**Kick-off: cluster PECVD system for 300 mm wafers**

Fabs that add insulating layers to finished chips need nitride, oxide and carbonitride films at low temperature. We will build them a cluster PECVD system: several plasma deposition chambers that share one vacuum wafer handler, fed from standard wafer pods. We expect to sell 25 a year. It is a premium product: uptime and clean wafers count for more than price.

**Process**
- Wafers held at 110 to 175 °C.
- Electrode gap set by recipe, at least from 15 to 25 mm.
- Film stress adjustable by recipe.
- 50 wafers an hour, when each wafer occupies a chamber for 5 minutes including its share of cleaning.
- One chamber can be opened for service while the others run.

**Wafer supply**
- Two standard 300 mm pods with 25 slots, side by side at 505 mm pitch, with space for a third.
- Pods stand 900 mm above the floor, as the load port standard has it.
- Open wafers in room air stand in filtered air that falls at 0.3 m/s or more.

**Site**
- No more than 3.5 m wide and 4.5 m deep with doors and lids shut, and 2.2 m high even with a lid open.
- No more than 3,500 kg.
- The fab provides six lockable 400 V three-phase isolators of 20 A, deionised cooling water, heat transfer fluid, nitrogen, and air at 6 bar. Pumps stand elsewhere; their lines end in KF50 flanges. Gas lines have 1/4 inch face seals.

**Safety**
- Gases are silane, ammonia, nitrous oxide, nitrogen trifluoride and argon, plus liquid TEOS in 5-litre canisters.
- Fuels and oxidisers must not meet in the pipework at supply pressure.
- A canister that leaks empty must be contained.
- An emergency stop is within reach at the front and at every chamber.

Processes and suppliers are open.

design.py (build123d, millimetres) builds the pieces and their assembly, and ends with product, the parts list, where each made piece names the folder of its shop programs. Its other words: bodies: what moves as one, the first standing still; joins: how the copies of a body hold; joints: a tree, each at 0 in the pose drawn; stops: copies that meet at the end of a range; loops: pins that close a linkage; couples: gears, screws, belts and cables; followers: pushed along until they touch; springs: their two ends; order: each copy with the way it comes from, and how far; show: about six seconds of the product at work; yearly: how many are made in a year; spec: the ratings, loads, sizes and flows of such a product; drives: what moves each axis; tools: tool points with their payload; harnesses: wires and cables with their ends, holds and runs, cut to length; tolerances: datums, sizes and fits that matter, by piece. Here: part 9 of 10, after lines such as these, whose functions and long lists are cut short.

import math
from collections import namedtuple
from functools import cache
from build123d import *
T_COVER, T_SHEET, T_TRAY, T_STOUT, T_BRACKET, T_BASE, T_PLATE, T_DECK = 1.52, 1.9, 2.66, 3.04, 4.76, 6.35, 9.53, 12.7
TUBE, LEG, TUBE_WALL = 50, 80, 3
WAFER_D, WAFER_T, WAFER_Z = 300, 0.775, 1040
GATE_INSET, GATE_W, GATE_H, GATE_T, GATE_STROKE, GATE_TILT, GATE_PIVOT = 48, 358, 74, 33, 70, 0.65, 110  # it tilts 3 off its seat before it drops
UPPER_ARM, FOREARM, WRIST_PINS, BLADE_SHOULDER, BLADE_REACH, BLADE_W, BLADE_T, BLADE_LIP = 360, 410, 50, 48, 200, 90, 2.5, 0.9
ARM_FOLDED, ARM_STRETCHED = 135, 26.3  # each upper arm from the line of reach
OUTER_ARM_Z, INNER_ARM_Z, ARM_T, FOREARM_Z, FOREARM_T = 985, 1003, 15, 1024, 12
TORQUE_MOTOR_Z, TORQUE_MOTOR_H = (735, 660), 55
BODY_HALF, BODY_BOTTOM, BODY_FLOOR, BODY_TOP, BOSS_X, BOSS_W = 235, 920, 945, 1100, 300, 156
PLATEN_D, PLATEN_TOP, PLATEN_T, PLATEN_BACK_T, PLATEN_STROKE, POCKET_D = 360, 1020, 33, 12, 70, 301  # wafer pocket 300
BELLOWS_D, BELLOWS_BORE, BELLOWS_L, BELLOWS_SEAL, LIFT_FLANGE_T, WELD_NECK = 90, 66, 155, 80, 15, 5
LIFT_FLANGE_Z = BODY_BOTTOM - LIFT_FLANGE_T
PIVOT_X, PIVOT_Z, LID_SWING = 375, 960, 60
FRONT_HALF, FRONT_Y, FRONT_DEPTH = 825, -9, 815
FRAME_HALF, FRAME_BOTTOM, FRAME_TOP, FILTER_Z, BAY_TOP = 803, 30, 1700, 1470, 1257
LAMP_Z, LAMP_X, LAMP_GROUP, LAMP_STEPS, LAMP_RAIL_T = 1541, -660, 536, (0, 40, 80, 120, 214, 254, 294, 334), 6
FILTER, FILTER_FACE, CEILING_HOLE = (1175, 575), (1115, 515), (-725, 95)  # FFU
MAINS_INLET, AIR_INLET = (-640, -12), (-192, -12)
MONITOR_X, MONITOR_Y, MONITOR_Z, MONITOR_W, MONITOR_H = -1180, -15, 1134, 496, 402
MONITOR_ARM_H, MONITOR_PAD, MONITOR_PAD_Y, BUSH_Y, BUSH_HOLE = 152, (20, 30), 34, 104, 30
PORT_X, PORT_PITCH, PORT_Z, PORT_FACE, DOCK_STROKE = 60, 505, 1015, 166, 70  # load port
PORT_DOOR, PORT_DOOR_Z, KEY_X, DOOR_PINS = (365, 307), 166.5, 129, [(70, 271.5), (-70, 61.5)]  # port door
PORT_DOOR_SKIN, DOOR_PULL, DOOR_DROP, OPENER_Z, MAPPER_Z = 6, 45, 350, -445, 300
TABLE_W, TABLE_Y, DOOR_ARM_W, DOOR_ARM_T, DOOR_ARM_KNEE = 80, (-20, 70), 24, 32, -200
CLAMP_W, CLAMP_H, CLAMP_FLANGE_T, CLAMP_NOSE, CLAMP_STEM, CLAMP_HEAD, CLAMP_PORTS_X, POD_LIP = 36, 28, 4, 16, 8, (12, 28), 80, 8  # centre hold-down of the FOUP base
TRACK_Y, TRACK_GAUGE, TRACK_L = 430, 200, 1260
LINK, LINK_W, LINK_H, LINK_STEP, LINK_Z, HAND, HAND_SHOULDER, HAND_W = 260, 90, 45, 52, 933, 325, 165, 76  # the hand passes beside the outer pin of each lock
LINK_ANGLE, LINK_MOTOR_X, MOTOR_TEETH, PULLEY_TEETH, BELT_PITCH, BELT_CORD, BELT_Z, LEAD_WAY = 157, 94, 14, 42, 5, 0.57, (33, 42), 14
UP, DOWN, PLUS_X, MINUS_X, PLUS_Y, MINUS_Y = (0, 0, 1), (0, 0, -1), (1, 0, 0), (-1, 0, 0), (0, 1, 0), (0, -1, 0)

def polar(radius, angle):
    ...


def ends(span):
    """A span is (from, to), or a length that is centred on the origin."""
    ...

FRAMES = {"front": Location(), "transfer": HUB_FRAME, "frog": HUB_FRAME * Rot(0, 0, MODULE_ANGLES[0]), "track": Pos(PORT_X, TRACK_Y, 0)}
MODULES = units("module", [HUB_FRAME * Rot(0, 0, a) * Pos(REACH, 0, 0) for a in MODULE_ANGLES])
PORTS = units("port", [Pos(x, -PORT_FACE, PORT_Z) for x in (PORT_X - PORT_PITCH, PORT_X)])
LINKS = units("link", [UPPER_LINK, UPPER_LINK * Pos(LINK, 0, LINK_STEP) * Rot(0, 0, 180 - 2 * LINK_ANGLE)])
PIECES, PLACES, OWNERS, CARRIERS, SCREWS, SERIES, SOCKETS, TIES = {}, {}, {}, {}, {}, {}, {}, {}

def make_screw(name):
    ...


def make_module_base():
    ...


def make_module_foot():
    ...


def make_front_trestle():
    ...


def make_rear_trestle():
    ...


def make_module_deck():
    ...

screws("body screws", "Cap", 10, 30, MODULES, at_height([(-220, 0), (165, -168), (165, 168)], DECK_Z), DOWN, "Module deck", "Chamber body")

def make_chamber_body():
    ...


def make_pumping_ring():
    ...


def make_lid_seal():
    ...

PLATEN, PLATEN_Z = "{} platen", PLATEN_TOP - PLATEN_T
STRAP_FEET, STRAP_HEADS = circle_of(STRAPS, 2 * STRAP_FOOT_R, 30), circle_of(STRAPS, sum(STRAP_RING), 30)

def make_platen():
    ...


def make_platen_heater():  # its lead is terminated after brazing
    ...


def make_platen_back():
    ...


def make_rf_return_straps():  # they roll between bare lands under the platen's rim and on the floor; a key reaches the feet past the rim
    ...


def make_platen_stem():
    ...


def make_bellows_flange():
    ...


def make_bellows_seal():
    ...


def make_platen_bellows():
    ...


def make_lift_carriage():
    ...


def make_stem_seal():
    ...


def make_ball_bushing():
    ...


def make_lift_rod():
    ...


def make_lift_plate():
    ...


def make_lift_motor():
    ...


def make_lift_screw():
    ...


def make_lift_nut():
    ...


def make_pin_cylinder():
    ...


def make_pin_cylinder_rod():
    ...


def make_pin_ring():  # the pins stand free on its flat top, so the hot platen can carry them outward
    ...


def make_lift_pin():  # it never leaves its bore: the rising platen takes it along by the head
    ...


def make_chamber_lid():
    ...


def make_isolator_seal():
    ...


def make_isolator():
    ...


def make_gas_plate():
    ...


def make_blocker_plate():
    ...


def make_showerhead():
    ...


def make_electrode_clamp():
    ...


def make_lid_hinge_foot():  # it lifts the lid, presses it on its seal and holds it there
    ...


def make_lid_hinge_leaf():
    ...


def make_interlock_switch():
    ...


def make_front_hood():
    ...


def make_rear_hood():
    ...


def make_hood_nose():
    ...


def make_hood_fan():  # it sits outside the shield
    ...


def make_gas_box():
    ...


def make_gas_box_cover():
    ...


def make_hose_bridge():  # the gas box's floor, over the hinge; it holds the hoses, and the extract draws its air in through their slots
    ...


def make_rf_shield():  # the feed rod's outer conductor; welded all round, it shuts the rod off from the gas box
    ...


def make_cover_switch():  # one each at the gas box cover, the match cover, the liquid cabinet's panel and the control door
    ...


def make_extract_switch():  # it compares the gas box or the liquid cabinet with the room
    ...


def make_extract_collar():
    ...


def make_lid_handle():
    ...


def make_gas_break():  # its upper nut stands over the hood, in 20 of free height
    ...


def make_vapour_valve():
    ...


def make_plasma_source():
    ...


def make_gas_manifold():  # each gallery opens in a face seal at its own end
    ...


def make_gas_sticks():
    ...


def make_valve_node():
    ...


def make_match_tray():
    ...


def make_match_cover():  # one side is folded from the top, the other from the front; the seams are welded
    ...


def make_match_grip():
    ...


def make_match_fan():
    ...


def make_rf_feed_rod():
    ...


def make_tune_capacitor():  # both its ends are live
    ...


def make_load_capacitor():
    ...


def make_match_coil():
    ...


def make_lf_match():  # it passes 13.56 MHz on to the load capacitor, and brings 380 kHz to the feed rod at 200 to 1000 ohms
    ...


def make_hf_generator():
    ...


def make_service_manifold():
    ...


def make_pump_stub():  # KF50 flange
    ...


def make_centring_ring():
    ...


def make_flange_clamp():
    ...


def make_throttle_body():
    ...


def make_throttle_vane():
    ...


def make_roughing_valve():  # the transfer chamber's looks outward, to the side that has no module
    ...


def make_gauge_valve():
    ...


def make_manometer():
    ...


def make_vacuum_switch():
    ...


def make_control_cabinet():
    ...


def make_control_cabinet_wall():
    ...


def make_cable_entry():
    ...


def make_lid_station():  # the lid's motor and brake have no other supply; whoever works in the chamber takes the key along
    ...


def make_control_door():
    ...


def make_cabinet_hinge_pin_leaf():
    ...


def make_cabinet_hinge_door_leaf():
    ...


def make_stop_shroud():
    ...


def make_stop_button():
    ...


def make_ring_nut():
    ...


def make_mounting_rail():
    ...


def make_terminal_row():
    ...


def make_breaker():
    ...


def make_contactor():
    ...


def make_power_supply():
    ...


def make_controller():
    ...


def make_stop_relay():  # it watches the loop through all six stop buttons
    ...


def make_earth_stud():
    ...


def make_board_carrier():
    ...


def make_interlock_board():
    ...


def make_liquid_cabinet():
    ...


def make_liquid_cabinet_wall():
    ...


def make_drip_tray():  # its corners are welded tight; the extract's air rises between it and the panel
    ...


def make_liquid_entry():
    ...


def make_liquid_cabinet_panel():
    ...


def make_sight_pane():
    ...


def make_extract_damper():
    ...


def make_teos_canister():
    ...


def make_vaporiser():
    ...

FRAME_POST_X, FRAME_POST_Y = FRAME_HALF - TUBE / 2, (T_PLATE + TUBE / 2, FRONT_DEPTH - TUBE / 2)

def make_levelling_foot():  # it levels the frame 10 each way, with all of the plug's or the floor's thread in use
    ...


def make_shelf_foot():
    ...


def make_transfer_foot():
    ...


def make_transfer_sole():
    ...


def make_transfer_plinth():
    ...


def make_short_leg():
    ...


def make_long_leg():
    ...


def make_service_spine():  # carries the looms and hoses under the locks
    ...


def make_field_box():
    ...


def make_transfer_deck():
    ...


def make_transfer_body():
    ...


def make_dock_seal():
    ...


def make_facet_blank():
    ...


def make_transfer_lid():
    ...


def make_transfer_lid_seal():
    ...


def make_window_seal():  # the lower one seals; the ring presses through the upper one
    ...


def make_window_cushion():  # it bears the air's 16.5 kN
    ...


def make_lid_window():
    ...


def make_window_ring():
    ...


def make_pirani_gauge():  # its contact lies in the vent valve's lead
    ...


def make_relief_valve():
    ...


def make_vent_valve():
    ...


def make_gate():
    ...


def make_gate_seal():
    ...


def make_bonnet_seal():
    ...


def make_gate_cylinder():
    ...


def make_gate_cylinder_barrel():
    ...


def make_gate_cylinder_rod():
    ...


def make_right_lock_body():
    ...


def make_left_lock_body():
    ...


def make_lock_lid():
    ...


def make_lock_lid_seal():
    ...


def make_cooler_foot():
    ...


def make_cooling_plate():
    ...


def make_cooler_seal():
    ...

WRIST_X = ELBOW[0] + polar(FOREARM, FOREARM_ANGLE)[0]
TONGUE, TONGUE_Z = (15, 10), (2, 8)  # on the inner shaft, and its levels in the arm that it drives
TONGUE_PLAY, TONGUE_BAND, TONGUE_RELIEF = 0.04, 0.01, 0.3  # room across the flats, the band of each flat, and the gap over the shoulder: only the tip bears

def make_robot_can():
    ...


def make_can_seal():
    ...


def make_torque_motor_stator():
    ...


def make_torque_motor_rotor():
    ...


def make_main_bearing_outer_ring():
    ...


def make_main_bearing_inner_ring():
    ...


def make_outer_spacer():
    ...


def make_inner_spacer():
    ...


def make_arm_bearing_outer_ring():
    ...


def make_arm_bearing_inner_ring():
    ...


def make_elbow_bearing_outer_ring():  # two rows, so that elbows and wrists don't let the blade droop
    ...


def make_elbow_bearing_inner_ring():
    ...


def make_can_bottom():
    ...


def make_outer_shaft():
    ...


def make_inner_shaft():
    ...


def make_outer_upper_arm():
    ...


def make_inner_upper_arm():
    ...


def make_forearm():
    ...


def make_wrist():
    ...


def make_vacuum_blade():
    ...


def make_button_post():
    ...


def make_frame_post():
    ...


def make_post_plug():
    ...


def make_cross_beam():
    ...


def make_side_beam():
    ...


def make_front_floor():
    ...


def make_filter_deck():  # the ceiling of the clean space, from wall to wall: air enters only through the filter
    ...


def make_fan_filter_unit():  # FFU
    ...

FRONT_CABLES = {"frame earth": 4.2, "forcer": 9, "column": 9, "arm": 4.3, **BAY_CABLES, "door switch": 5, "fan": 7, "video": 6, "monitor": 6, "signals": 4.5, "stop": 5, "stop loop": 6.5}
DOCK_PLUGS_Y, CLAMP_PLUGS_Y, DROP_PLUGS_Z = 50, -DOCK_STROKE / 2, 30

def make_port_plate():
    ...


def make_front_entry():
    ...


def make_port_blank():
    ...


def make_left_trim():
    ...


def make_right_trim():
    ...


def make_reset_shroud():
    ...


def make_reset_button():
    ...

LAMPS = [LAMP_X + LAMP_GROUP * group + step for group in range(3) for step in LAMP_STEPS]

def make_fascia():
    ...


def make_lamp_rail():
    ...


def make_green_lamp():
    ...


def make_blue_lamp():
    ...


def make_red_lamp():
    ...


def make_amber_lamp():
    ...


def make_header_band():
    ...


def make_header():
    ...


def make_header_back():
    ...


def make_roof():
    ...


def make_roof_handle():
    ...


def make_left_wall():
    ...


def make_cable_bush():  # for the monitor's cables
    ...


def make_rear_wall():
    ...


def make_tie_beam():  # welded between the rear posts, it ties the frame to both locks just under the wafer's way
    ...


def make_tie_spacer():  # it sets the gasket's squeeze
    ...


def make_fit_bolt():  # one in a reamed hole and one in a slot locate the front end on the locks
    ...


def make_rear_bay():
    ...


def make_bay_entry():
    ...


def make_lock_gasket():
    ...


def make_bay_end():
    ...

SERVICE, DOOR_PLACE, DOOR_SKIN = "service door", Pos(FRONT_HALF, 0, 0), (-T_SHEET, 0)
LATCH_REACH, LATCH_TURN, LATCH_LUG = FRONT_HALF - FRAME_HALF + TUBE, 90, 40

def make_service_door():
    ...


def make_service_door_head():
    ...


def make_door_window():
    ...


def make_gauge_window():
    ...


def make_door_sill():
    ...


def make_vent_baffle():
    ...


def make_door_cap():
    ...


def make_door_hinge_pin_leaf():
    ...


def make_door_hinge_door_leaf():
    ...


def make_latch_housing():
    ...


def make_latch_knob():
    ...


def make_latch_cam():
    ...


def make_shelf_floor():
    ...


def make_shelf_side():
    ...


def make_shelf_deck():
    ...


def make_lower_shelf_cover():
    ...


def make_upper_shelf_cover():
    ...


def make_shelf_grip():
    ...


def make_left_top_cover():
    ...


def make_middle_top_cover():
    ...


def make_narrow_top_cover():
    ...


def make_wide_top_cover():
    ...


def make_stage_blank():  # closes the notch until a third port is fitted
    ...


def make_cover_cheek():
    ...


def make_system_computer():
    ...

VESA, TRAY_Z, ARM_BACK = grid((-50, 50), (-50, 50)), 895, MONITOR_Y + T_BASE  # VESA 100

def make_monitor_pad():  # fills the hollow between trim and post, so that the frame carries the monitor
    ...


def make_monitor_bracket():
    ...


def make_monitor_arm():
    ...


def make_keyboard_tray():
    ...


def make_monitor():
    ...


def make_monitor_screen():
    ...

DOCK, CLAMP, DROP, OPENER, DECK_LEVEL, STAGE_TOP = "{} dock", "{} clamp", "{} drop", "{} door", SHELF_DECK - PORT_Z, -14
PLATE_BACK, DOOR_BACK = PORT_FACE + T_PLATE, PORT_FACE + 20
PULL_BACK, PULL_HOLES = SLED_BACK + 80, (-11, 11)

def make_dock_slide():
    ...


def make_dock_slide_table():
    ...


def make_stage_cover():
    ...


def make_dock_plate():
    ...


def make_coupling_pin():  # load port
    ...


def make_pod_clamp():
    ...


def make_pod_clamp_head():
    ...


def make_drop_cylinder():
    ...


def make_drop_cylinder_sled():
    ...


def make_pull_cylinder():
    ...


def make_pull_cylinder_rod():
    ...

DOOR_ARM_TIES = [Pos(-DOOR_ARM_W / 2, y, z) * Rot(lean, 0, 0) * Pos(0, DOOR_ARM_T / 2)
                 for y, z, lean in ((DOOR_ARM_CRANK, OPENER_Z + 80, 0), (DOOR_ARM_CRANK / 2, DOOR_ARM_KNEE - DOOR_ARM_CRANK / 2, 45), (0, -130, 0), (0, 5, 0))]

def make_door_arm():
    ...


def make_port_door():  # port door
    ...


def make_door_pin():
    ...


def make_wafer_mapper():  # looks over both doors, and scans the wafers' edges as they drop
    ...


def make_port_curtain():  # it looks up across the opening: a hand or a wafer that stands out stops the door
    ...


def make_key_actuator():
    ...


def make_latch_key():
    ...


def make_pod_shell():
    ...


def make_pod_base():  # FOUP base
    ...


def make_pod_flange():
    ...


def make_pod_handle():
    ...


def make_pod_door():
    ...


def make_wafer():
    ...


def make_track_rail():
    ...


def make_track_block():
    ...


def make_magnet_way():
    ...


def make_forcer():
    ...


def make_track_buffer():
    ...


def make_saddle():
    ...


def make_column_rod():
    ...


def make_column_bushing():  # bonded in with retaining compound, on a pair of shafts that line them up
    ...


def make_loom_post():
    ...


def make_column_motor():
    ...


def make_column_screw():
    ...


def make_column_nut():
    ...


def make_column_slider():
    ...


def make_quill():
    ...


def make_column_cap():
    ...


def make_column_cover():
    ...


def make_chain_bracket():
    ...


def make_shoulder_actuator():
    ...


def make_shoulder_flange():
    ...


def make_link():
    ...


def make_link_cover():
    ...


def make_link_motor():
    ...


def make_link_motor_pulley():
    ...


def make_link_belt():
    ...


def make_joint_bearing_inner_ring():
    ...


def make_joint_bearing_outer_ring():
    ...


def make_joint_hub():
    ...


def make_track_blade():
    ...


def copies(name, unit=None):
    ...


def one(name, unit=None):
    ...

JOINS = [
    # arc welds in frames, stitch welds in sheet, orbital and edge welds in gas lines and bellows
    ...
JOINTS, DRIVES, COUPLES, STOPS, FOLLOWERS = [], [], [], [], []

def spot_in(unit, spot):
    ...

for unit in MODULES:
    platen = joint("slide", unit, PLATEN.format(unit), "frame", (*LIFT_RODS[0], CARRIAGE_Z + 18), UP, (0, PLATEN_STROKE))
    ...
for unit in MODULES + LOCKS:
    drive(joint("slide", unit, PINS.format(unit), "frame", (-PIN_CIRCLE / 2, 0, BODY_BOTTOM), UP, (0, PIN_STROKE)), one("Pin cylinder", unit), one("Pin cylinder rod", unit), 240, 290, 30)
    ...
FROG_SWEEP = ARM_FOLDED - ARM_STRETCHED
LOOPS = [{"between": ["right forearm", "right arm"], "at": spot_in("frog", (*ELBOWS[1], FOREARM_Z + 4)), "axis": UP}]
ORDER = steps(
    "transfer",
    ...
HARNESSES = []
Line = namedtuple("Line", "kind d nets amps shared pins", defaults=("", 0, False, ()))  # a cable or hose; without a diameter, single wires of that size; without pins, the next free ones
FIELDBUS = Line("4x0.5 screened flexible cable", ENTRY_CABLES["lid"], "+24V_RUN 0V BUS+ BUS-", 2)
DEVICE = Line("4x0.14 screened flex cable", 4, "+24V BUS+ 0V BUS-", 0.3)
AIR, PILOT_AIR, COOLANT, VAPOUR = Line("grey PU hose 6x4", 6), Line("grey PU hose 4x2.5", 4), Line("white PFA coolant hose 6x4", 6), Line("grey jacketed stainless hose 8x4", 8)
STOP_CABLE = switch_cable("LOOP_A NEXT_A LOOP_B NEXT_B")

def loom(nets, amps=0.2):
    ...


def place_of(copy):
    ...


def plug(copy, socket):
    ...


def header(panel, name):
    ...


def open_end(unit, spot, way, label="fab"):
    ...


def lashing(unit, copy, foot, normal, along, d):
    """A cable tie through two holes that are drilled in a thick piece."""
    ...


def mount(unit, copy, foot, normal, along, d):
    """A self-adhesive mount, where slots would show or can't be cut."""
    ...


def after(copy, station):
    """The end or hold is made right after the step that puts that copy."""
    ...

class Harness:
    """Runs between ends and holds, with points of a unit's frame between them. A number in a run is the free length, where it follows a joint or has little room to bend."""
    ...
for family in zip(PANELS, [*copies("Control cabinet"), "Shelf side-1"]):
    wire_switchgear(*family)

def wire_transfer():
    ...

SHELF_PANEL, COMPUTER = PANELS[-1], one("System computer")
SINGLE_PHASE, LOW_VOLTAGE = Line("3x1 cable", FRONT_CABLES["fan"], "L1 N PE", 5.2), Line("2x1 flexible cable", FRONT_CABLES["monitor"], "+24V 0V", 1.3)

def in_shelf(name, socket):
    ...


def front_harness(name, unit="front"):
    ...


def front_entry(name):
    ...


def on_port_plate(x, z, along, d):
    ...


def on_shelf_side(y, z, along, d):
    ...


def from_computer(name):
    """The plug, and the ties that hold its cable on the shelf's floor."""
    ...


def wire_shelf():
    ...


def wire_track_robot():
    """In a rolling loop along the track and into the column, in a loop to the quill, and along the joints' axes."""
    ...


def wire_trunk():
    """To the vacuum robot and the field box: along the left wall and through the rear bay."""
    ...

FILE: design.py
def wire_riser():
    """Up the button post, to fan, buttons, monitor and lamps."""
    lane = [mount("front", "Button post-1", (-FRAME_POST_X + 16, T_PLATE + TUBE, z), PLUS_Y, UP, 16) for z in (680, 820, 960, 1220)]
    riser = front_harness("riser").run(*lane, cover="ties")
    riser.run(in_shelf("Terminal row", "first"), front_entry("fan"), lane[0]).run(lane[-1], (CEILING_HOLE[0], CEILING_HOLE[1] + 4, FILTER_Z), (-700, 200, 1580), plug("Fan filter unit-1", "power"), carries=SINGLE_PHASE._replace(amps=0.8))
    riser.run(header(SHELF_PANEL, "stop"), (-600, -420, 715), (-655, -365, 540), on_shelf_side(-270, 480, PLUS_Y, 5), on_shelf_side(-150, 480, PLUS_Y, 5), front_entry("stop"), lane[0])
    riser.run(lane[-1], (-770, 105, 1350), after("Ring nut-6", plug(one("Stop button", "front"), "contacts")), carries=STOP_CABLE)
    behind_arm = mount("front", "Monitor arm-1", (-965, ARM_BACK, MONITOR_Z), PLUS_Y, MINUS_X, 11)
    riser.run(lane[-2], (-FRONT_HALF, BUSH_Y, MONITOR_Z), behind_arm)
    riser.run(*from_computer("video"), front_entry("video"), lane[0]).run(behind_arm, (-1110, 55, 1090), plug("Monitor-1", "video"), carries=Line("HDMI cable", FRONT_CABLES["video"]))
    riser.run(in_shelf("Power supply", "monitor"), front_entry("monitor"), lane[0]).run(behind_arm, (-1070, 66, 1092), plug("Monitor-1", "power"), carries=LOW_VOLTAGE)
    riser.run(plug("Stop relay-1", "reset"), front_entry("signals"), cover="sleeve").run(lane[-1], (-772, 85, 1280), plug("Reset button-1", "contacts"), carries=loom("+24V RESET", 0.01))
    riser.run(in_shelf("Controller", "signals"), front_entry("signals"), lane[0], cover="sleeve")
    lamps, lamp_bus = sorted((copy for copy in OWNERS if " lamp-" in copy), key=lambda copy: place_of(copy).position.X), loom("+24V 0V LAMP_DATA", 0.5)
    riser.run(lane[-1], (CEILING_HOLE[0], CEILING_HOLE[1] - 5, FILTER_Z), (-695, 80, 1530), plug(lamps[0], "line"), carries=lamp_bus)
    for number, (first, second) in enumerate(zip(lamps, lamps[1:]), 1):
        Harness("front", f"lamp link {number}", first).run(plug(first, "onward"), *[(x, 34, LAMP_Z) for x in (LAMPS[number - 1] + 5, LAMPS[number] - 5)], plug(second, "line"), carries=lamp_bus, dressed=True)


def wire_port(unit, socket, side, *bus_way):
    """Bus and air go from the dock slide to the drop cylinder, and in loops to the opener and the pod clamp."""
    dock, clamp, drop, pull = (one(name, unit) for name in ("Dock slide", "Pod clamp", "Drop cylinder", "Pull cylinder"))
    left_key, right_key = copies("Key actuator", unit)
    x, y = AIR_INLET[0] + 8 * side, AIR_INLET[1]
    air_way = [*[on_port_plate(x, z, UP, AIR.d) for z in (200, 420, 600)], on_port_plate(x + 130 * side, 740, (side, 0, 0.5), AIR.d)]
    front_harness(f"{unit} bus").run(in_shelf("Controller", socket), *bus_way, plug(dock, "signal"), carries=FIELDBUS._replace(nets="ENABLE 0V BUS+ BUS-", amps=0.4))
    front_harness(f"{unit} air").run(open_end("front", (x, y, 20), UP), *air_way, plug(dock, "air"), carries=AIR)
    for out, into, line, loop, lane, bow_out in (("next", "signal", DEVICE._replace(nets="POD_DOCKED BUS+ 0V BUS-"), 620, -20, 80), ("onward", "air", AIR, 660, 20, 60)):
        on_plate = on_port_plate(FRAMES[unit].position.X + lane, 750, DOWN, line.d)
        front_harness(f"drop {into}", unit).run(plug(dock, out), on_plate, (lane, PORT_FACE - bow_out, OPENER_Z + DROP_PLUGS_Z + 45), plug(drop, into), carries=line)
        Harness(unit, f"opener {into}", pull).run(plug(drop, out), loop, plug(pull, into), carries=line)
    for out, into, line, loop in (("clamp", "lead", DEVICE._replace(kind="6x0.14 screened flex cable", d=4.5, nets=f"{DEVICE.nets} ENABLE POD_SEATED"), 400), ("clamp_air", "air", PILOT_AIR, 380)):
        Harness(unit, f"clamp {into}", clamp).run(plug(dock, out), loop, (CLAMP_PORTS_X / 2, CLAMP_PLUGS_Y, -240), plug(clamp, into), carries=line)
    Harness(unit, "curtain", pull).run(plug(one("Port curtain", unit), "lead"), *[mount(unit, "Port plate-1", (120, PLATE_BACK, z), PLUS_Y, DOWN, DEVICE.d) for z in (-80, -190, -300)], plug(drop, "curtain"),
                                       carries=DEVICE._replace(nets="POD_DOCKED CLEAR_A 0V CLEAR_B"))
    on_arm = [lashing(unit, one("Door arm", unit), seat.origin, MINUS_X, seat.z_dir, 7) for seat in (Plane(Pos(0, DOOR_BACK) * place) for place in DOOR_ARM_TIES)]
    fitted = SERIES["door arm foot screws"]["copies"][-1]
    door = Harness(unit, "door", fitted).run(plug(pull, "keys"), 290, (-95, PULL_BACK + 50, OPENER_Z), *on_arm, (-100, DOOR_BACK + 70, 130), plug(left_key, "air"), carries=PILOT_AIR)
    door.run(plug(pull, "mapper"), 360, (-125, PULL_BACK + 45, OPENER_Z - 15), on_arm[0]).run(on_arm[-1], (-DOOR_ARM_W / 2 - 6, DOOR_BACK + DOOR_ARM_T / 2, 100), plug(one("Wafer mapper", unit), "signal"), carries=DEVICE)
    on_door, bows = mount(unit, one("Port door", unit), (0, PORT_FACE + PORT_DOOR_SKIN, PORT_DOOR_Z), PLUS_Y, PLUS_X, PILOT_AIR.d), [(x, DOOR_BACK + 68, PORT_DOOR_Z) for x in (-92, 92)]
    Harness(unit, "key link", fitted).run(plug(left_key, "onward"), bows[0], on_door, bows[1], plug(right_key, "air"), carries=PILOT_AIR)


wire_transfer()
wire_shelf()
wire_track_robot()
wire_trunk()
wire_riser()
wire_port(PORTS[0], "first_bus", -1, (-570, -130, 610))
wire_port(PORTS[1], "second_bus", 1, (-620, -190, 545), *[on_port_plate(x, 510, PLUS_X, FIELDBUS.d) for x in (-490, -290)], (AIR_INLET[0], -15, 510),
          on_port_plate(-95, 510, PLUS_X, FIELDBUS.d), on_port_plate(0, 630, UP, FIELDBUS.d), (15, -105, 760))


PICK = 180 + math.degrees(math.asin((TRACK_Y + PORT_FACE - HAND) / (2 * LINK))) - LINK_ANGLE
SHOW = [
    {"move": {CLAMP.format(port): 90 for port in PORTS}, "seconds": 0.2},
    {"move": {"lower latch": LATCH_TURN, "upper latch": LATCH_TURN, "port 2 left key": 90, "port 2 right key": 90, "port 1 dock": DOCK_STROKE, "gate 1 tilt": GATE_TILT}, "seconds": 0.4},
    {"move": {SERVICE: 95, "port 2 door": DOOR_PULL, "gate 1 leaf": GATE_STROKE, "quill": 17, "port 1 dock": 0}, "seconds": 0.7},
    {"move": {"port 2 drop": DOOR_DROP, "left arm": -FROG_SWEEP, "right arm": 2 * FROG_SWEEP, "module 3 lid": LID_SWING}, "seconds": 1.2},
    {"move": {LINKS[0]: PICK, LINKS[1]: -2 * PICK, "hand": PICK, "module 1 pins": 10}, "seconds": 0.9},
    {"move": {LINKS[0]: 0, LINKS[1]: 0, "hand": 0, "left arm": 0, "right arm": 0}, "seconds": 1.2},
    {"move": {"gate 1 leaf": 0}, "seconds": 0.4},
    {"move": {"gate 1 tilt": 0, "saddle": -PORT_PITCH, "quill": 240, "left arm": -45, **{PLATEN.format(m): 60 for m in MODULES}, "module 1 vane": 45}, "seconds": 1.4},
]

if __name__ == "__main__":
    assembly = Compound(children=[
        *[place * make_module_base() for place in PLACES["Module base"]],  # Module base
        *[place * make_module_foot() for place in PLACES["Module foot"]],  # Module foot
        *[place * make_front_trestle() for place in PLACES["Front trestle"]],  # Front trestle
        *[place * make_rear_trestle() for place in PLACES["Rear trestle"]],  # Rear trestle
        *[place * make_module_deck() for place in PLACES["Module deck"]],  # Module deck
        *[place * make_screw("Cap screw M10x30") for place in PLACES["Cap screw M10x30"]],  # Cap screw M10x30
        *[place * make_screw("Cap screw M8x35") for place in PLACES["Cap screw M8x35"]],  # Cap screw M8x35
        *[place * make_chamber_body() for place in PLACES["Chamber body"]],  # Chamber body
        *[place * make_pumping_ring() for place in PLACES["Pumping ring"]],  # Pumping ring
        *[place * make_lid_seal() for place in PLACES["Lid seal"]],  # Lid seal
        *[place * make_platen() for place in PLACES["Platen"]],  # Platen
        *[place * make_platen_heater() for place in PLACES["Platen heater"]],  # Platen heater
        *[place * make_platen_back() for place in PLACES["Platen back"]],  # Platen back
        *[place * make_rf_return_straps() for place in PLACES["RF return straps"]],  # RF return straps
        *[place * make_screw("Cap screw M4x25") for place in PLACES["Cap screw M4x25"]],  # Cap screw M4x25
        *[place * make_platen_stem() for place in PLACES["Platen stem"]],  # Platen stem
        *[place * make_screw("Cap screw M6x25") for place in PLACES["Cap screw M6x25"]],  # Cap screw M6x25
        *[place * make_bellows_flange() for place in PLACES["Bellows flange"]],  # Bellows flange
        *[place * make_bellows_seal() for place in PLACES["Bellows seal"]],  # Bellows seal
        *[place * make_platen_bellows() for place in PLACES["Platen bellows"]],  # Platen bellows
        *[place * make_lift_carriage() for place in PLACES["Lift carriage"]],  # Lift carriage
        *[place * make_stem_seal() for place in PLACES["Stem seal"]],  # Stem seal
        *[place * make_ball_bushing() for place in PLACES["Ball bushing"]],  # Ball bushing
        *[place * make_lift_rod() for place in PLACES["Lift rod"]],  # Lift rod
        *[place * make_screw("Cap screw M8x30") for place in PLACES["Cap screw M8x30"]],  # Cap screw M8x30
        *[place * make_screw("Cap screw M5x16") for place in PLACES["Cap screw M5x16"]],  # Cap screw M5x16
        *[place * make_lift_plate() for place in PLACES["Lift plate"]],  # Lift plate
        *[place * make_lift_motor() for place in PLACES["Lift motor"]],  # Lift motor
        *[place * make_lift_screw() for place in PLACES["Lift screw"]],  # Lift screw
        *[place * make_lift_nut() for place in PLACES["Lift nut"]],  # Lift nut
        *[place * make_screw("Button screw M4x16") for place in PLACES["Button screw M4x16"]],  # Button screw M4x16
        *[place * make_pin_cylinder() for place in PLACES["Pin cylinder"]],  # Pin cylinder
        *[place * make_pin_cylinder_rod() for place in PLACES["Pin cylinder rod"]],  # Pin cylinder rod
        *[place * make_pin_ring() for place in PLACES["Pin ring"]],  # Pin ring
        *[place * make_lift_pin() for place in PLACES["Lift pin"]],  # Lift pin
        *[place * make_chamber_lid() for place in PLACES["Chamber lid"]],  # Chamber lid
        *[place * make_isolator_seal() for place in PLACES["Isolator seal"]],  # Isolator seal
        *[place * make_isolator() for place in PLACES["Isolator"]],  # Isolator
        *[place * make_screw("Cap screw M5x25") for place in PLACES["Cap screw M5x25"]],  # Cap screw M5x25
        *[place * make_gas_plate() for place in PLACES["Gas plate"]],  # Gas plate
        *[place * make_blocker_plate() for place in PLACES["Blocker plate"]],  # Blocker plate
        *[place * make_showerhead() for place in PLACES["Showerhead"]],  # Showerhead
        *[place * make_screw("Cap screw M5x35") for place in PLACES["Cap screw M5x35"]],  # Cap screw M5x35
        *[place * make_electrode_clamp() for place in PLACES["Electrode clamp"]],  # Electrode clamp
        *[place * make_screw("Cap screw M8x25") for place in PLACES["Cap screw M8x25"]],  # Cap screw M8x25
        *[place * make_screw("Cap screw M10x35") for place in PLACES["Cap screw M10x35"]],  # Cap screw M10x35
        *[place * make_lid_hinge_foot() for place in PLACES["Lid hinge foot"]],  # Lid hinge foot
        *[place * make_lid_hinge_leaf() for place in PLACES["Lid hinge leaf"]],  # Lid hinge leaf
        *[place * make_interlock_switch() for place in PLACES["Interlock switch"]],  # Interlock switch
        *[place * make_screw("Button screw M5x12") for place in PLACES["Button screw M5x12"]],  # Button screw M5x12
        *[place * make_front_hood() for place in PLACES["Front hood"]],  # Front hood
        *[place * make_rear_hood() for place in PLACES["Rear hood"]],  # Rear hood
        *[place * make_hood_nose() for place in PLACES["Hood nose"]],  # Hood nose
        *[place * make_hood_fan() for place in PLACES["Hood fan"]],  # Hood fan
        *[place * make_screw("Button screw M4x8") for place in PLACES["Button screw M4x8"]],  # Button screw M4x8
        *[place * make_gas_box() for place in PLACES["Gas box"]],  # Gas box
        *[place * make_gas_box_cover() for place in PLACES["Gas box cover"]],  # Gas box cover
        *[place * make_hose_bridge() for place in PLACES["Hose bridge"]],  # Hose bridge
        *[place * make_rf_shield() for place in PLACES["RF shield"]],  # RF shield
        *[place * make_cover_switch() for place in PLACES["Cover switch"]],  # Cover switch
        *[place * make_extract_switch() for place in PLACES["Extract switch"]],  # Extract switch
        *[place * make_extract_collar() for place in PLACES["Extract collar"]],  # Extract collar
        *[place * make_lid_handle() for place in PLACES["Lid handle"]],  # Lid handle
        *[place * make_gas_break() for place in PLACES["Gas break"]],  # Gas break
        *[place * make_vapour_valve() for place in PLACES["Vapour valve"]],  # Vapour valve
        *[place * make_plasma_source() for place in PLACES["Plasma source"]],  # Plasma source
        *[place * make_gas_manifold() for place in PLACES["Gas manifold"]],  # Gas manifold
        *[place * make_gas_sticks() for place in PLACES["Gas sticks"]],  # Gas sticks
        *[place * make_valve_node() for place in PLACES["Valve node"]],  # Valve node
        *[place * make_match_tray() for place in PLACES["Match tray"]],  # Match tray
        *[place * make_match_cover() for place in PLACES["Match cover"]],  # Match cover
        *[place * make_match_grip() for place in PLACES["Match grip"]],  # Match grip
        *[place * make_match_fan() for place in PLACES["Match fan"]],  # Match fan
        *[place * make_rf_feed_rod() for place in PLACES["RF feed rod"]],  # RF feed rod
        *[place * make_tune_capacitor() for place in PLACES["Tune capacitor"]],  # Tune capacitor
        *[place * make_load_capacitor() for place in PLACES["Load capacitor"]],  # Load capacitor
        *[place * make_match_coil() for place in PLACES["Match coil"]],  # Match coil
        *[place * make_lf_match() for place in PLACES["LF match"]],  # LF match
        *[place * make_screw("Cap screw M6x10") for place in PLACES["Cap screw M6x10"]],  # Cap screw M6x10
        *[place * make_hf_generator() for place in PLACES["HF generator"]],  # HF generator
        *[place * make_service_manifold() for place in PLACES["Service manifold"]],  # Service manifold
        *[place * make_pump_stub() for place in PLACES["Pump stub"]],  # Pump stub
        *[place * make_centring_ring() for place in PLACES["Centring ring"]],  # Centring ring
        *[place * make_flange_clamp() for place in PLACES["Flange clamp"]],  # Flange clamp
        *[place * make_throttle_body() for place in PLACES["Throttle body"]],  # Throttle body
        *[place * make_throttle_vane() for place in PLACES["Throttle vane"]],  # Throttle vane
        *[place * make_roughing_valve() for place in PLACES["Roughing valve"]],  # Roughing valve
        *[place * make_gauge_valve() for place in PLACES["Gauge valve"]],  # Gauge valve
        *[place * make_manometer() for place in PLACES["Manometer"]],  # Manometer
        *[place * make_vacuum_switch() for place in PLACES["Vacuum switch"]],  # Vacuum switch
        *[place * make_control_cabinet() for place in PLACES["Control cabinet"]],  # Control cabinet
        *[place * make_control_cabinet_wall() for place in PLACES["Control cabinet wall"]],  # Control cabinet wall
        *[place * make_cable_entry() for place in PLACES["Cable entry"]],  # Cable entry
        *[place * make_lid_station() for place in PLACES["Lid station"]],  # Lid station
        *[place * make_control_door() for place in PLACES["Control door"]],  # Control door
        *[place * make_cabinet_hinge_pin_leaf() for place in PLACES["Cabinet hinge pin leaf"]],  # Cabinet hinge pin leaf
        *[place * make_cabinet_hinge_door_leaf() for place in PLACES["Cabinet hinge door leaf"]],  # Cabinet hinge door leaf
        *[place * make_stop_shroud() for place in PLACES["Stop shroud"]],  # Stop shroud
        *[place * make_stop_button() for place in PLACES["Stop button"]],  # Stop button
        *[place * make_ring_nut() for place in PLACES["Ring nut"]],  # Ring nut
        *[place * make_mounting_rail() for place in PLACES["Mounting rail"]],  # Mounting rail
        *[place * make_terminal_row() for place in PLACES["Terminal row"]],  # Terminal row
        *[place * make_breaker() for place in PLACES["Breaker"]],  # Breaker
        *[place * make_contactor() for place in PLACES["Contactor"]],  # Contactor
        *[place * make_power_supply() for place in PLACES["Power supply"]],  # Power supply
        *[place * make_controller() for place in PLACES["Controller"]],  # Controller
        *[place * make_stop_relay() for place in PLACES["Stop relay"]],  # Stop relay
        *[place * make_earth_stud() for place in PLACES["Earth stud"]],  # Earth stud
        *[place * make_board_carrier() for place in PLACES["Board carrier"]],  # Board carrier
        *[place * make_interlock_board() for place in PLACES["Interlock board"]],  # Interlock board
        *[place * make_liquid_cabinet() for place in PLACES["Liquid cabinet"]],  # Liquid cabinet
        *[place * make_liquid_cabinet_wall() for place in PLACES["Liquid cabinet wall"]],  # Liquid cabinet wall
        *[place * make_drip_tray() for place in PLACES["Drip tray"]],  # Drip tray
        *[place * make_liquid_entry() for place in PLACES["Liquid entry"]],  # Liquid entry
        *[place * make_liquid_cabinet_panel() for place in PLACES["Liquid cabinet panel"]],  # Liquid cabinet panel
        *[place * make_sight_pane() for place in PLACES["Sight pane"]],  # Sight pane
        *[place * make_extract_damper() for place in PLACES["Extract damper"]],  # Extract damper
        *[place * make_teos_canister() for place in PLACES["TEOS canister"]],  # TEOS canister
        *[place * make_vaporiser() for place in PLACES["Vaporiser"]],  # Vaporiser
        *[place * make_levelling_foot() for place in PLACES["Levelling foot"]],  # Levelling foot
        *[place * make_shelf_foot() for place in PLACES["Shelf foot"]],  # Shelf foot
        *[place * make_transfer_foot() for place in PLACES["Transfer foot"]],  # Transfer foot
        *[place * make_transfer_sole() for place in PLACES["Transfer sole"]],  # Transfer sole
        *[place * make_transfer_plinth() for place in PLACES["Transfer plinth"]],  # Transfer plinth
        *[place * make_short_leg() for place in PLACES["Short leg"]],  # Short leg
        *[place * make_long_leg() for place in PLACES["Long leg"]],  # Long leg
        *[place * make_service_spine() for place in PLACES["Service spine"]],  # Service spine
        *[place * make_screw("Cap screw M5x12") for place in PLACES["Cap screw M5x12"]],  # Cap screw M5x12
        *[place * make_field_box() for place in PLACES["Field box"]],  # Field box
        *[place * make_transfer_deck() for place in PLACES["Transfer deck"]],  # Transfer deck
        *[place * make_transfer_body() for place in PLACES["Transfer body"]],  # Transfer body
        *[place * make_dock_seal() for place in PLACES["Dock seal"]],  # Dock seal
        *[place * make_facet_blank() for place in PLACES["Facet blank"]],  # Facet blank
        *[place * make_screw("Cap screw M6x20") for place in PLACES["Cap screw M6x20"]],  # Cap screw M6x20
        *[place * make_transfer_lid() for place in PLACES["Transfer lid"]],  # Transfer lid
        *[place * make_transfer_lid_seal() for place in PLACES["Transfer lid seal"]],  # Transfer lid seal
        *[place * make_window_seal() for place in PLACES["Window seal"]],  # Window seal
        *[place * make_window_cushion() for place in PLACES["Window cushion"]],  # Window cushion
        *[place * make_lid_window() for place in PLACES["Lid window"]],  # Lid window
        *[place * make_window_ring() for place in PLACES["Window ring"]],  # Window ring
        *[place * make_pirani_gauge() for place in PLACES["Pirani gauge"]],  # Pirani gauge
        *[place * make_relief_valve() for place in PLACES["Relief valve"]],  # Relief valve
        *[place * make_vent_valve() for place in PLACES["Vent valve"]],  # Vent valve
        *[place * make_gate() for place in PLACES["Gate"]],  # Gate
        *[place * make_gate_seal() for place in PLACES["Gate seal"]],  # Gate seal
        *[place * make_bonnet_seal() for place in PLACES["Bonnet seal"]],  # Bonnet seal
        *[place * make_gate_cylinder() for place in PLACES["Gate cylinder"]],  # Gate cylinder
        *[place * make_gate_cylinder_barrel() for place in PLACES["Gate cylinder barrel"]],  # Gate cylinder barrel
        *[place * make_gate_cylinder_rod() for place in PLACES["Gate cylinder rod"]],  # Gate cylinder rod
        *[place * make_screw("Cap screw M5x40") for place in PLACES["Cap screw M5x40"]],  # Cap screw M5x40
        *[place * make_right_lock_body() for place in PLACES["Right lock body"]],  # Right lock body
        *[place * make_left_lock_body() for place in PLACES["Left lock body"]],  # Left lock body
        *[place * make_lock_lid() for place in PLACES["Lock lid"]],  # Lock lid
        *[place * make_lock_lid_seal() for place in PLACES["Lock lid seal"]],  # Lock lid seal
        *[place * make_cooler_foot() for place in PLACES["Cooler foot"]],  # Cooler foot
        *[place * make_cooling_plate() for place in PLACES["Cooling plate"]],  # Cooling plate
        *[place * make_cooler_seal() for place in PLACES["Cooler seal"]],  # Cooler seal
        *[place * make_robot_can() for place in PLACES["Robot can"]],  # Robot can
        *[place * make_can_seal() for place in PLACES["Can seal"]],  # Can seal
        *[place * make_torque_motor_stator() for place in PLACES["Torque motor stator"]],  # Torque motor stator
        *[place * make_torque_motor_rotor() for place in PLACES["Torque motor rotor"]],  # Torque motor rotor
        *[place * make_main_bearing_outer_ring() for place in PLACES["Main bearing outer ring"]],  # Main bearing outer ring
        *[place * make_main_bearing_inner_ring() for place in PLACES["Main bearing inner ring"]],  # Main bearing inner ring
        *[place * make_outer_spacer() for place in PLACES["Outer spacer"]],  # Outer spacer
        *[place * make_inner_spacer() for place in PLACES["Inner spacer"]],  # Inner spacer
        *[place * make_arm_bearing_outer_ring() for place in PLACES["Arm bearing outer ring"]],  # Arm bearing outer ring
        *[place * make_arm_bearing_inner_ring() for place in PLACES["Arm bearing inner ring"]],  # Arm bearing inner ring
        *[place * make_elbow_bearing_outer_ring() for place in PLACES["Elbow bearing outer ring"]],  # Elbow bearing outer ring
        *[place * make_elbow_bearing_inner_ring() for place in PLACES["Elbow bearing inner ring"]],  # Elbow bearing inner ring
        *[place * make_can_bottom() for place in PLACES["Can bottom"]],  # Can bottom
        *[place * make_outer_shaft() for place in PLACES["Outer shaft"]],  # Outer shaft
        *[place * make_inner_shaft() for place in PLACES["Inner shaft"]],  # Inner shaft
        *[place * make_outer_upper_arm() for place in PLACES["Outer upper arm"]],  # Outer upper arm
        *[place * make_inner_upper_arm() for place in PLACES["Inner upper arm"]],  # Inner upper arm
        *[place * make_forearm() for place in PLACES["Forearm"]],  # Forearm
        *[place * make_wrist() for place in PLACES["Wrist"]],  # Wrist
        *[place * make_vacuum_blade() for place in PLACES["Vacuum blade"]],  # Vacuum blade
        *[place * make_button_post() for place in PLACES["Button post"]],  # Button post
        *[place * make_frame_post() for place in PLACES["Frame post"]],  # Frame post
        *[place * make_post_plug() for place in PLACES["Post plug"]],  # Post plug
        *[place * make_cross_beam() for place in PLACES["Cross beam"]],  # Cross beam
        *[place * make_side_beam() for place in PLACES["Side beam"]],  # Side beam
        *[place * make_front_floor() for place in PLACES["Front floor"]],  # Front floor
        *[place * make_filter_deck() for place in PLACES["Filter deck"]],  # Filter deck
        *[place * make_fan_filter_unit() for place in PLACES["Fan filter unit"]],  # Fan filter unit
        *[place * make_screw("Cap screw M6x8") for place in PLACES["Cap screw M6x8"]],  # Cap screw M6x8
        *[place * make_screw("Panel screw M5x25") for place in PLACES["Panel screw M5x25"]],  # Panel screw M5x25
        *[place * make_port_plate() for place in PLACES["Port plate"]],  # Port plate
        *[place * make_front_entry() for place in PLACES["Front entry"]],  # Front entry
        *[place * make_port_blank() for place in PLACES["Port blank"]],  # Port blank
        *[place * make_left_trim() for place in PLACES["Left trim"]],  # Left trim
        *[place * make_right_trim() for place in PLACES["Right trim"]],  # Right trim
        *[place * make_reset_shroud() for place in PLACES["Reset shroud"]],  # Reset shroud
        *[place * make_reset_button() for place in PLACES["Reset button"]],  # Reset button
        *[place * make_screw("Button screw M4x5") for place in PLACES["Button screw M4x5"]],  # Button screw M4x5
        *[place * make_fascia() for place in PLACES["Fascia"]],  # Fascia
        *[place * make_lamp_rail() for place in PLACES["Lamp rail"]],  # Lamp rail
        *[place * make_green_lamp() for place in PLACES["Green lamp"]],  # Green lamp
        *[place * make_blue_lamp() for place in PLACES["Blue lamp"]],  # Blue lamp
        *[place * make_red_lamp() for place in PLACES["Red lamp"]],  # Red lamp
        *[place * make_amber_lamp() for place in PLACES["Amber lamp"]],  # Amber lamp
        *[place * make_header_band() for place in PLACES["Header band"]],  # Header band
        *[place * make_header() for place in PLACES["Header"]],  # Header
        *[place * make_header_back() for place in PLACES["Header back"]],  # Header back
        *[place * make_screw("Panel screw M5x30") for place in PLACES["Panel screw M5x30"]],  # Panel screw M5x30
        *[place * make_roof() for place in PLACES["Roof"]],  # Roof
        *[place * make_roof_handle() for place in PLACES["Roof handle"]],  # Roof handle
        *[place * make_left_wall() for place in PLACES["Left wall"]],  # Left wall
        *[place * make_cable_bush() for place in PLACES["Cable bush"]],  # Cable bush
        *[place * make_rear_wall() for place in PLACES["Rear wall"]],  # Rear wall
        *[place * make_rear_bay() for place in PLACES["Rear bay"]],  # Rear bay
        *[place * make_tie_beam() for place in PLACES["Tie beam"]],  # Tie beam
        *[place * make_tie_spacer() for place in PLACES["Tie spacer"]],  # Tie spacer
        *[place * make_fit_bolt() for place in PLACES["Fit bolt"]],  # Fit bolt
        *[place * make_bay_entry() for place in PLACES["Bay entry"]],  # Bay entry
        *[place * make_lock_gasket() for place in PLACES["Lock gasket"]],  # Lock gasket
        *[place * make_bay_end() for place in PLACES["Bay end"]],  # Bay end
        *[place * make_service_door() for place in PLACES["Service door"]],  # Service door
        *[place * make_service_door_head() for place in PLACES["Service door head"]],  # Service door head
        *[place * make_door_window() for place in PLACES["Door window"]],  # Door window
        *[place * make_gauge_window() for place in PLACES["Gauge window"]],  # Gauge window
        *[place * make_door_sill() for place in PLACES["Door sill"]],  # Door sill
        *[place * make_vent_baffle() for place in PLACES["Vent baffle"]],  # Vent baffle
        *[place * make_door_cap() for place in PLACES["Door cap"]],  # Door cap
        *[place * make_door_hinge_pin_leaf() for place in PLACES["Door hinge pin leaf"]],  # Door hinge pin leaf
        *[place * make_door_hinge_door_leaf() for place in PLACES["Door hinge door leaf"]],  # Door hinge door leaf
        *[place * make_latch_housing() for place in PLACES["Latch housing"]],  # Latch housing
        *[place * make_latch_knob() for place in PLACES["Latch knob"]],  # Latch knob
        *[place * make_latch_cam() for place in PLACES["Latch cam"]],  # Latch cam
        *[place * make_screw("Cap screw M6x16") for place in PLACES["Cap screw M6x16"]],  # Cap screw M6x16
        *[place * make_screw("Panel screw M5x55") for place in PLACES["Panel screw M5x55"]],  # Panel screw M5x55
        *[place * make_shelf_floor() for place in PLACES["Shelf floor"]],  # Shelf floor
        *[place * make_shelf_side() for place in PLACES["Shelf side"]],  # Shelf side
        *[place * make_shelf_deck() for place in PLACES["Shelf deck"]],  # Shelf deck
        *[place * make_lower_shelf_cover() for place in PLACES["Lower shelf cover"]],  # Lower shelf cover
        *[place * make_upper_shelf_cover() for place in PLACES["Upper shelf cover"]],  # Upper shelf cover
        *[place * make_shelf_grip() for place in PLACES["Shelf grip"]],  # Shelf grip
        *[place * make_left_top_cover() for place in PLACES["Left top cover"]],  # Left top cover
        *[place * make_middle_top_cover() for place in PLACES["Middle top cover"]],  # Middle top cover
        *[place * make_narrow_top_cover() for place in PLACES["Narrow top cover"]],  # Narrow top cover
        *[place * make_wide_top_cover() for place in PLACES["Wide top cover"]],  # Wide top cover
        *[place * make_stage_blank() for place in PLACES["Stage blank"]],  # Stage blank
        *[place * make_cover_cheek() for place in PLACES["Cover cheek"]],  # Cover cheek
        *[place * make_system_computer() for place in PLACES["System computer"]],  # System computer
        *[place * make_screw("Button screw M4x12") for place in PLACES["Button screw M4x12"]],  # Button screw M4x12
        *[place * make_screw("Button screw M6x12") for place in PLACES["Button screw M6x12"]],  # Button screw M6x12
        *[place * make_screw("Cap screw M8x20") for place in PLACES["Cap screw M8x20"]],  # Cap screw M8x20
        *[place * make_monitor_pad() for place in PLACES["Monitor pad"]],  # Monitor pad
        *[place * make_monitor_bracket() for place in PLACES["Monitor bracket"]],  # Monitor bracket

        *[place * make_monitor_arm() for place in PLACES["Monitor arm"]],  # Monitor arm
        *[place * make_keyboard_tray() for place in PLACES["Keyboard tray"]],  # Keyboard tray
        *[place * make_monitor() for place in PLACES["Monitor"]],  # Monitor
        *[place * make_monitor_screen() for place in PLACES["Monitor screen"]],  # Monitor screen
        *[place * make_dock_slide() for place in PLACES["Dock slide"]],  # Dock slide
        *[place * make_dock_slide_table() for place in PLACES["Dock slide table"]],  # Dock slide table
        *[place * make_stage_cover() for place in PLACES["Stage cover"]],  # Stage cover
        *[place * make_dock_plate() for place in PLACES["Dock plate"]],  # Dock plate
        *[place * make_coupling_pin() for place in PLACES["Coupling pin"]],  # Coupling pin
        *[place * make_pod_clamp() for place in PLACES["Pod clamp"]],  # Pod clamp
        *[place * make_pod_clamp_head() for place in PLACES["Pod clamp head"]],  # Pod clamp head
        *[place * make_drop_cylinder() for place in PLACES["Drop cylinder"]],  # Drop cylinder
        *[place * make_drop_cylinder_sled() for place in PLACES["Drop cylinder sled"]],  # Drop cylinder sled
        *[place * make_pull_cylinder() for place in PLACES["Pull cylinder"]],  # Pull cylinder
        *[place * make_pull_cylinder_rod() for place in PLACES["Pull cylinder rod"]],  # Pull cylinder rod
        *[place * make_door_arm() for place in PLACES["Door arm"]],  # Door arm
        *[place * make_port_door() for place in PLACES["Port door"]],  # Port door
        *[place * make_door_pin() for place in PLACES["Door pin"]],  # Door pin
        *[place * make_wafer_mapper() for place in PLACES["Wafer mapper"]],  # Wafer mapper
        *[place * make_port_curtain() for place in PLACES["Port curtain"]],  # Port curtain
        *[place * make_key_actuator() for place in PLACES["Key actuator"]],  # Key actuator
        *[place * make_latch_key() for place in PLACES["Latch key"]],  # Latch key
        *[place * make_pod_shell() for place in PLACES["Pod shell"]],  # Pod shell
        *[place * make_pod_base() for place in PLACES["Pod base"]],  # Pod base
        *[place * make_pod_flange() for place in PLACES["Pod flange"]],  # Pod flange
        *[place * make_pod_handle() for place in PLACES["Pod handle"]],  # Pod handle
        *[place * make_pod_door() for place in PLACES["Pod door"]],  # Pod door
        *[place * make_wafer() for place in PLACES["Wafer"]],  # Wafer
        *[place * make_screw("Cap screw M5x10") for place in PLACES["Cap screw M5x10"]],  # Cap screw M5x10
        *[place * make_track_rail() for place in PLACES["Track rail"]],  # Track rail
        *[place * make_track_block() for place in PLACES["Track block"]],  # Track block
        *[place * make_magnet_way() for place in PLACES["Magnet way"]],  # Magnet way
        *[place * make_forcer() for place in PLACES["Forcer"]],  # Forcer
        *[place * make_track_buffer() for place in PLACES["Track buffer"]],  # Track buffer
        *[place * make_saddle() for place in PLACES["Saddle"]],  # Saddle
        *[place * make_column_rod() for place in PLACES["Column rod"]],  # Column rod
        *[place * make_column_bushing() for place in PLACES["Column bushing"]],  # Column bushing
        *[place * make_loom_post() for place in PLACES["Loom post"]],  # Loom post
        *[place * make_column_motor() for place in PLACES["Column motor"]],  # Column motor
        *[place * make_column_screw() for place in PLACES["Column screw"]],  # Column screw
        *[place * make_column_nut() for place in PLACES["Column nut"]],  # Column nut
        *[place * make_column_slider() for place in PLACES["Column slider"]],  # Column slider
        *[place * make_quill() for place in PLACES["Quill"]],  # Quill
        *[place * make_column_cap() for place in PLACES["Column cap"]],  # Column cap
        *[place * make_column_cover() for place in PLACES["Column cover"]],  # Column cover
        *[place * make_chain_bracket() for place in PLACES["Chain bracket"]],  # Chain bracket
        *[place * make_shoulder_actuator() for place in PLACES["Shoulder actuator"]],  # Shoulder actuator
        *[place * make_shoulder_flange() for place in PLACES["Shoulder flange"]],  # Shoulder flange
        *[place * make_link() for place in PLACES["Link"]],  # Link
        *[place * make_link_cover() for place in PLACES["Link cover"]],  # Link cover
        *[place * make_link_motor() for place in PLACES["Link motor"]],  # Link motor
        *[place * make_link_motor_pulley() for place in PLACES["Link motor pulley"]],  # Link motor pulley
        *[place * make_link_belt() for place in PLACES["Link belt"]],  # Link belt
        *[place * make_joint_bearing_inner_ring() for place in PLACES["Joint bearing inner ring"]],  # Joint bearing inner ring
        *[place * make_joint_bearing_outer_ring() for place in PLACES["Joint bearing outer ring"]],  # Joint bearing outer ring
        *[place * make_joint_hub() for place in PLACES["Joint hub"]],  # Joint hub
        *[place * make_track_blade() for place in PLACES["Track blade"]],  # Track blade
    ])

product = {
    "name": "Cluster PECVD system",
    "yearly": 25,
    "pieces": PIECES,
    "bodies": {"frame": ["Transfer sole-1"], **{j["moves"]: [copy for copy, body in CARRIERS.items() if body == j["moves"]] for j in JOINTS}},
    "joins": JOINS,
    "joints": JOINTS,
    "stops": STOPS,
    "loops": LOOPS,
    "couples": COUPLES,
    "followers": FOLLOWERS,
    "drives": DRIVES,
    "springs": [{"copy": one("Platen bellows", m), "from": ["frame", spot_in(m, (0, 0, LIFT_FLANGE_Z))], "to": [PLATEN.format(m), spot_in(m, (0, 0, LIFT_FLANGE_Z - BELLOWS_L))]} for m in MODULES]
    + [{"copy": one("RF return straps", m), "from": ["frame", spot_in(m, (*STRAP_HEADS[0], BODY_FLOOR))], "to": [PLATEN.format(m), spot_in(m, (*STRAP_HEADS[0], PLATEN_Z - PLATEN_BACK_T))]} for m in MODULES],
    "tools": [{"on": "Track blade-1", "at": spot_in("hand", (HAND, 0, BLADE_T)), "payload_kg": 0.5},
              {"on": "Vacuum blade-1", "at": spot_in("frog", (WRIST_X + BLADE_REACH, 0, WAFER_Z)), "payload_kg": 0.5},
              *[{"on": one("Platen", m), "at": spot_in(m, (0, 0, PLATEN_TOP)), "payload_kg": 0.5} for m in MODULES]],
    "tolerances": {
        "Inner shaft": {"features": [{"at": (0, y, INNER_ARM_Z + sum(TONGUE_Z) / 2 - TORQUE_MOTOR_Z[1]), "place": TONGUE_BAND} for y in ends(TONGUE[1] - TONGUE_PLAY)]},
        "Inner upper arm": {"features": [{"at": (*polar(y, ARM_FOLDED + 90), sum(TONGUE_Z) / 2), "place": TONGUE_BAND} for y in ends(TONGUE[1])]},
    },
    "harnesses": HARNESSES,
    "order": ORDER,
    "show": SHOW,
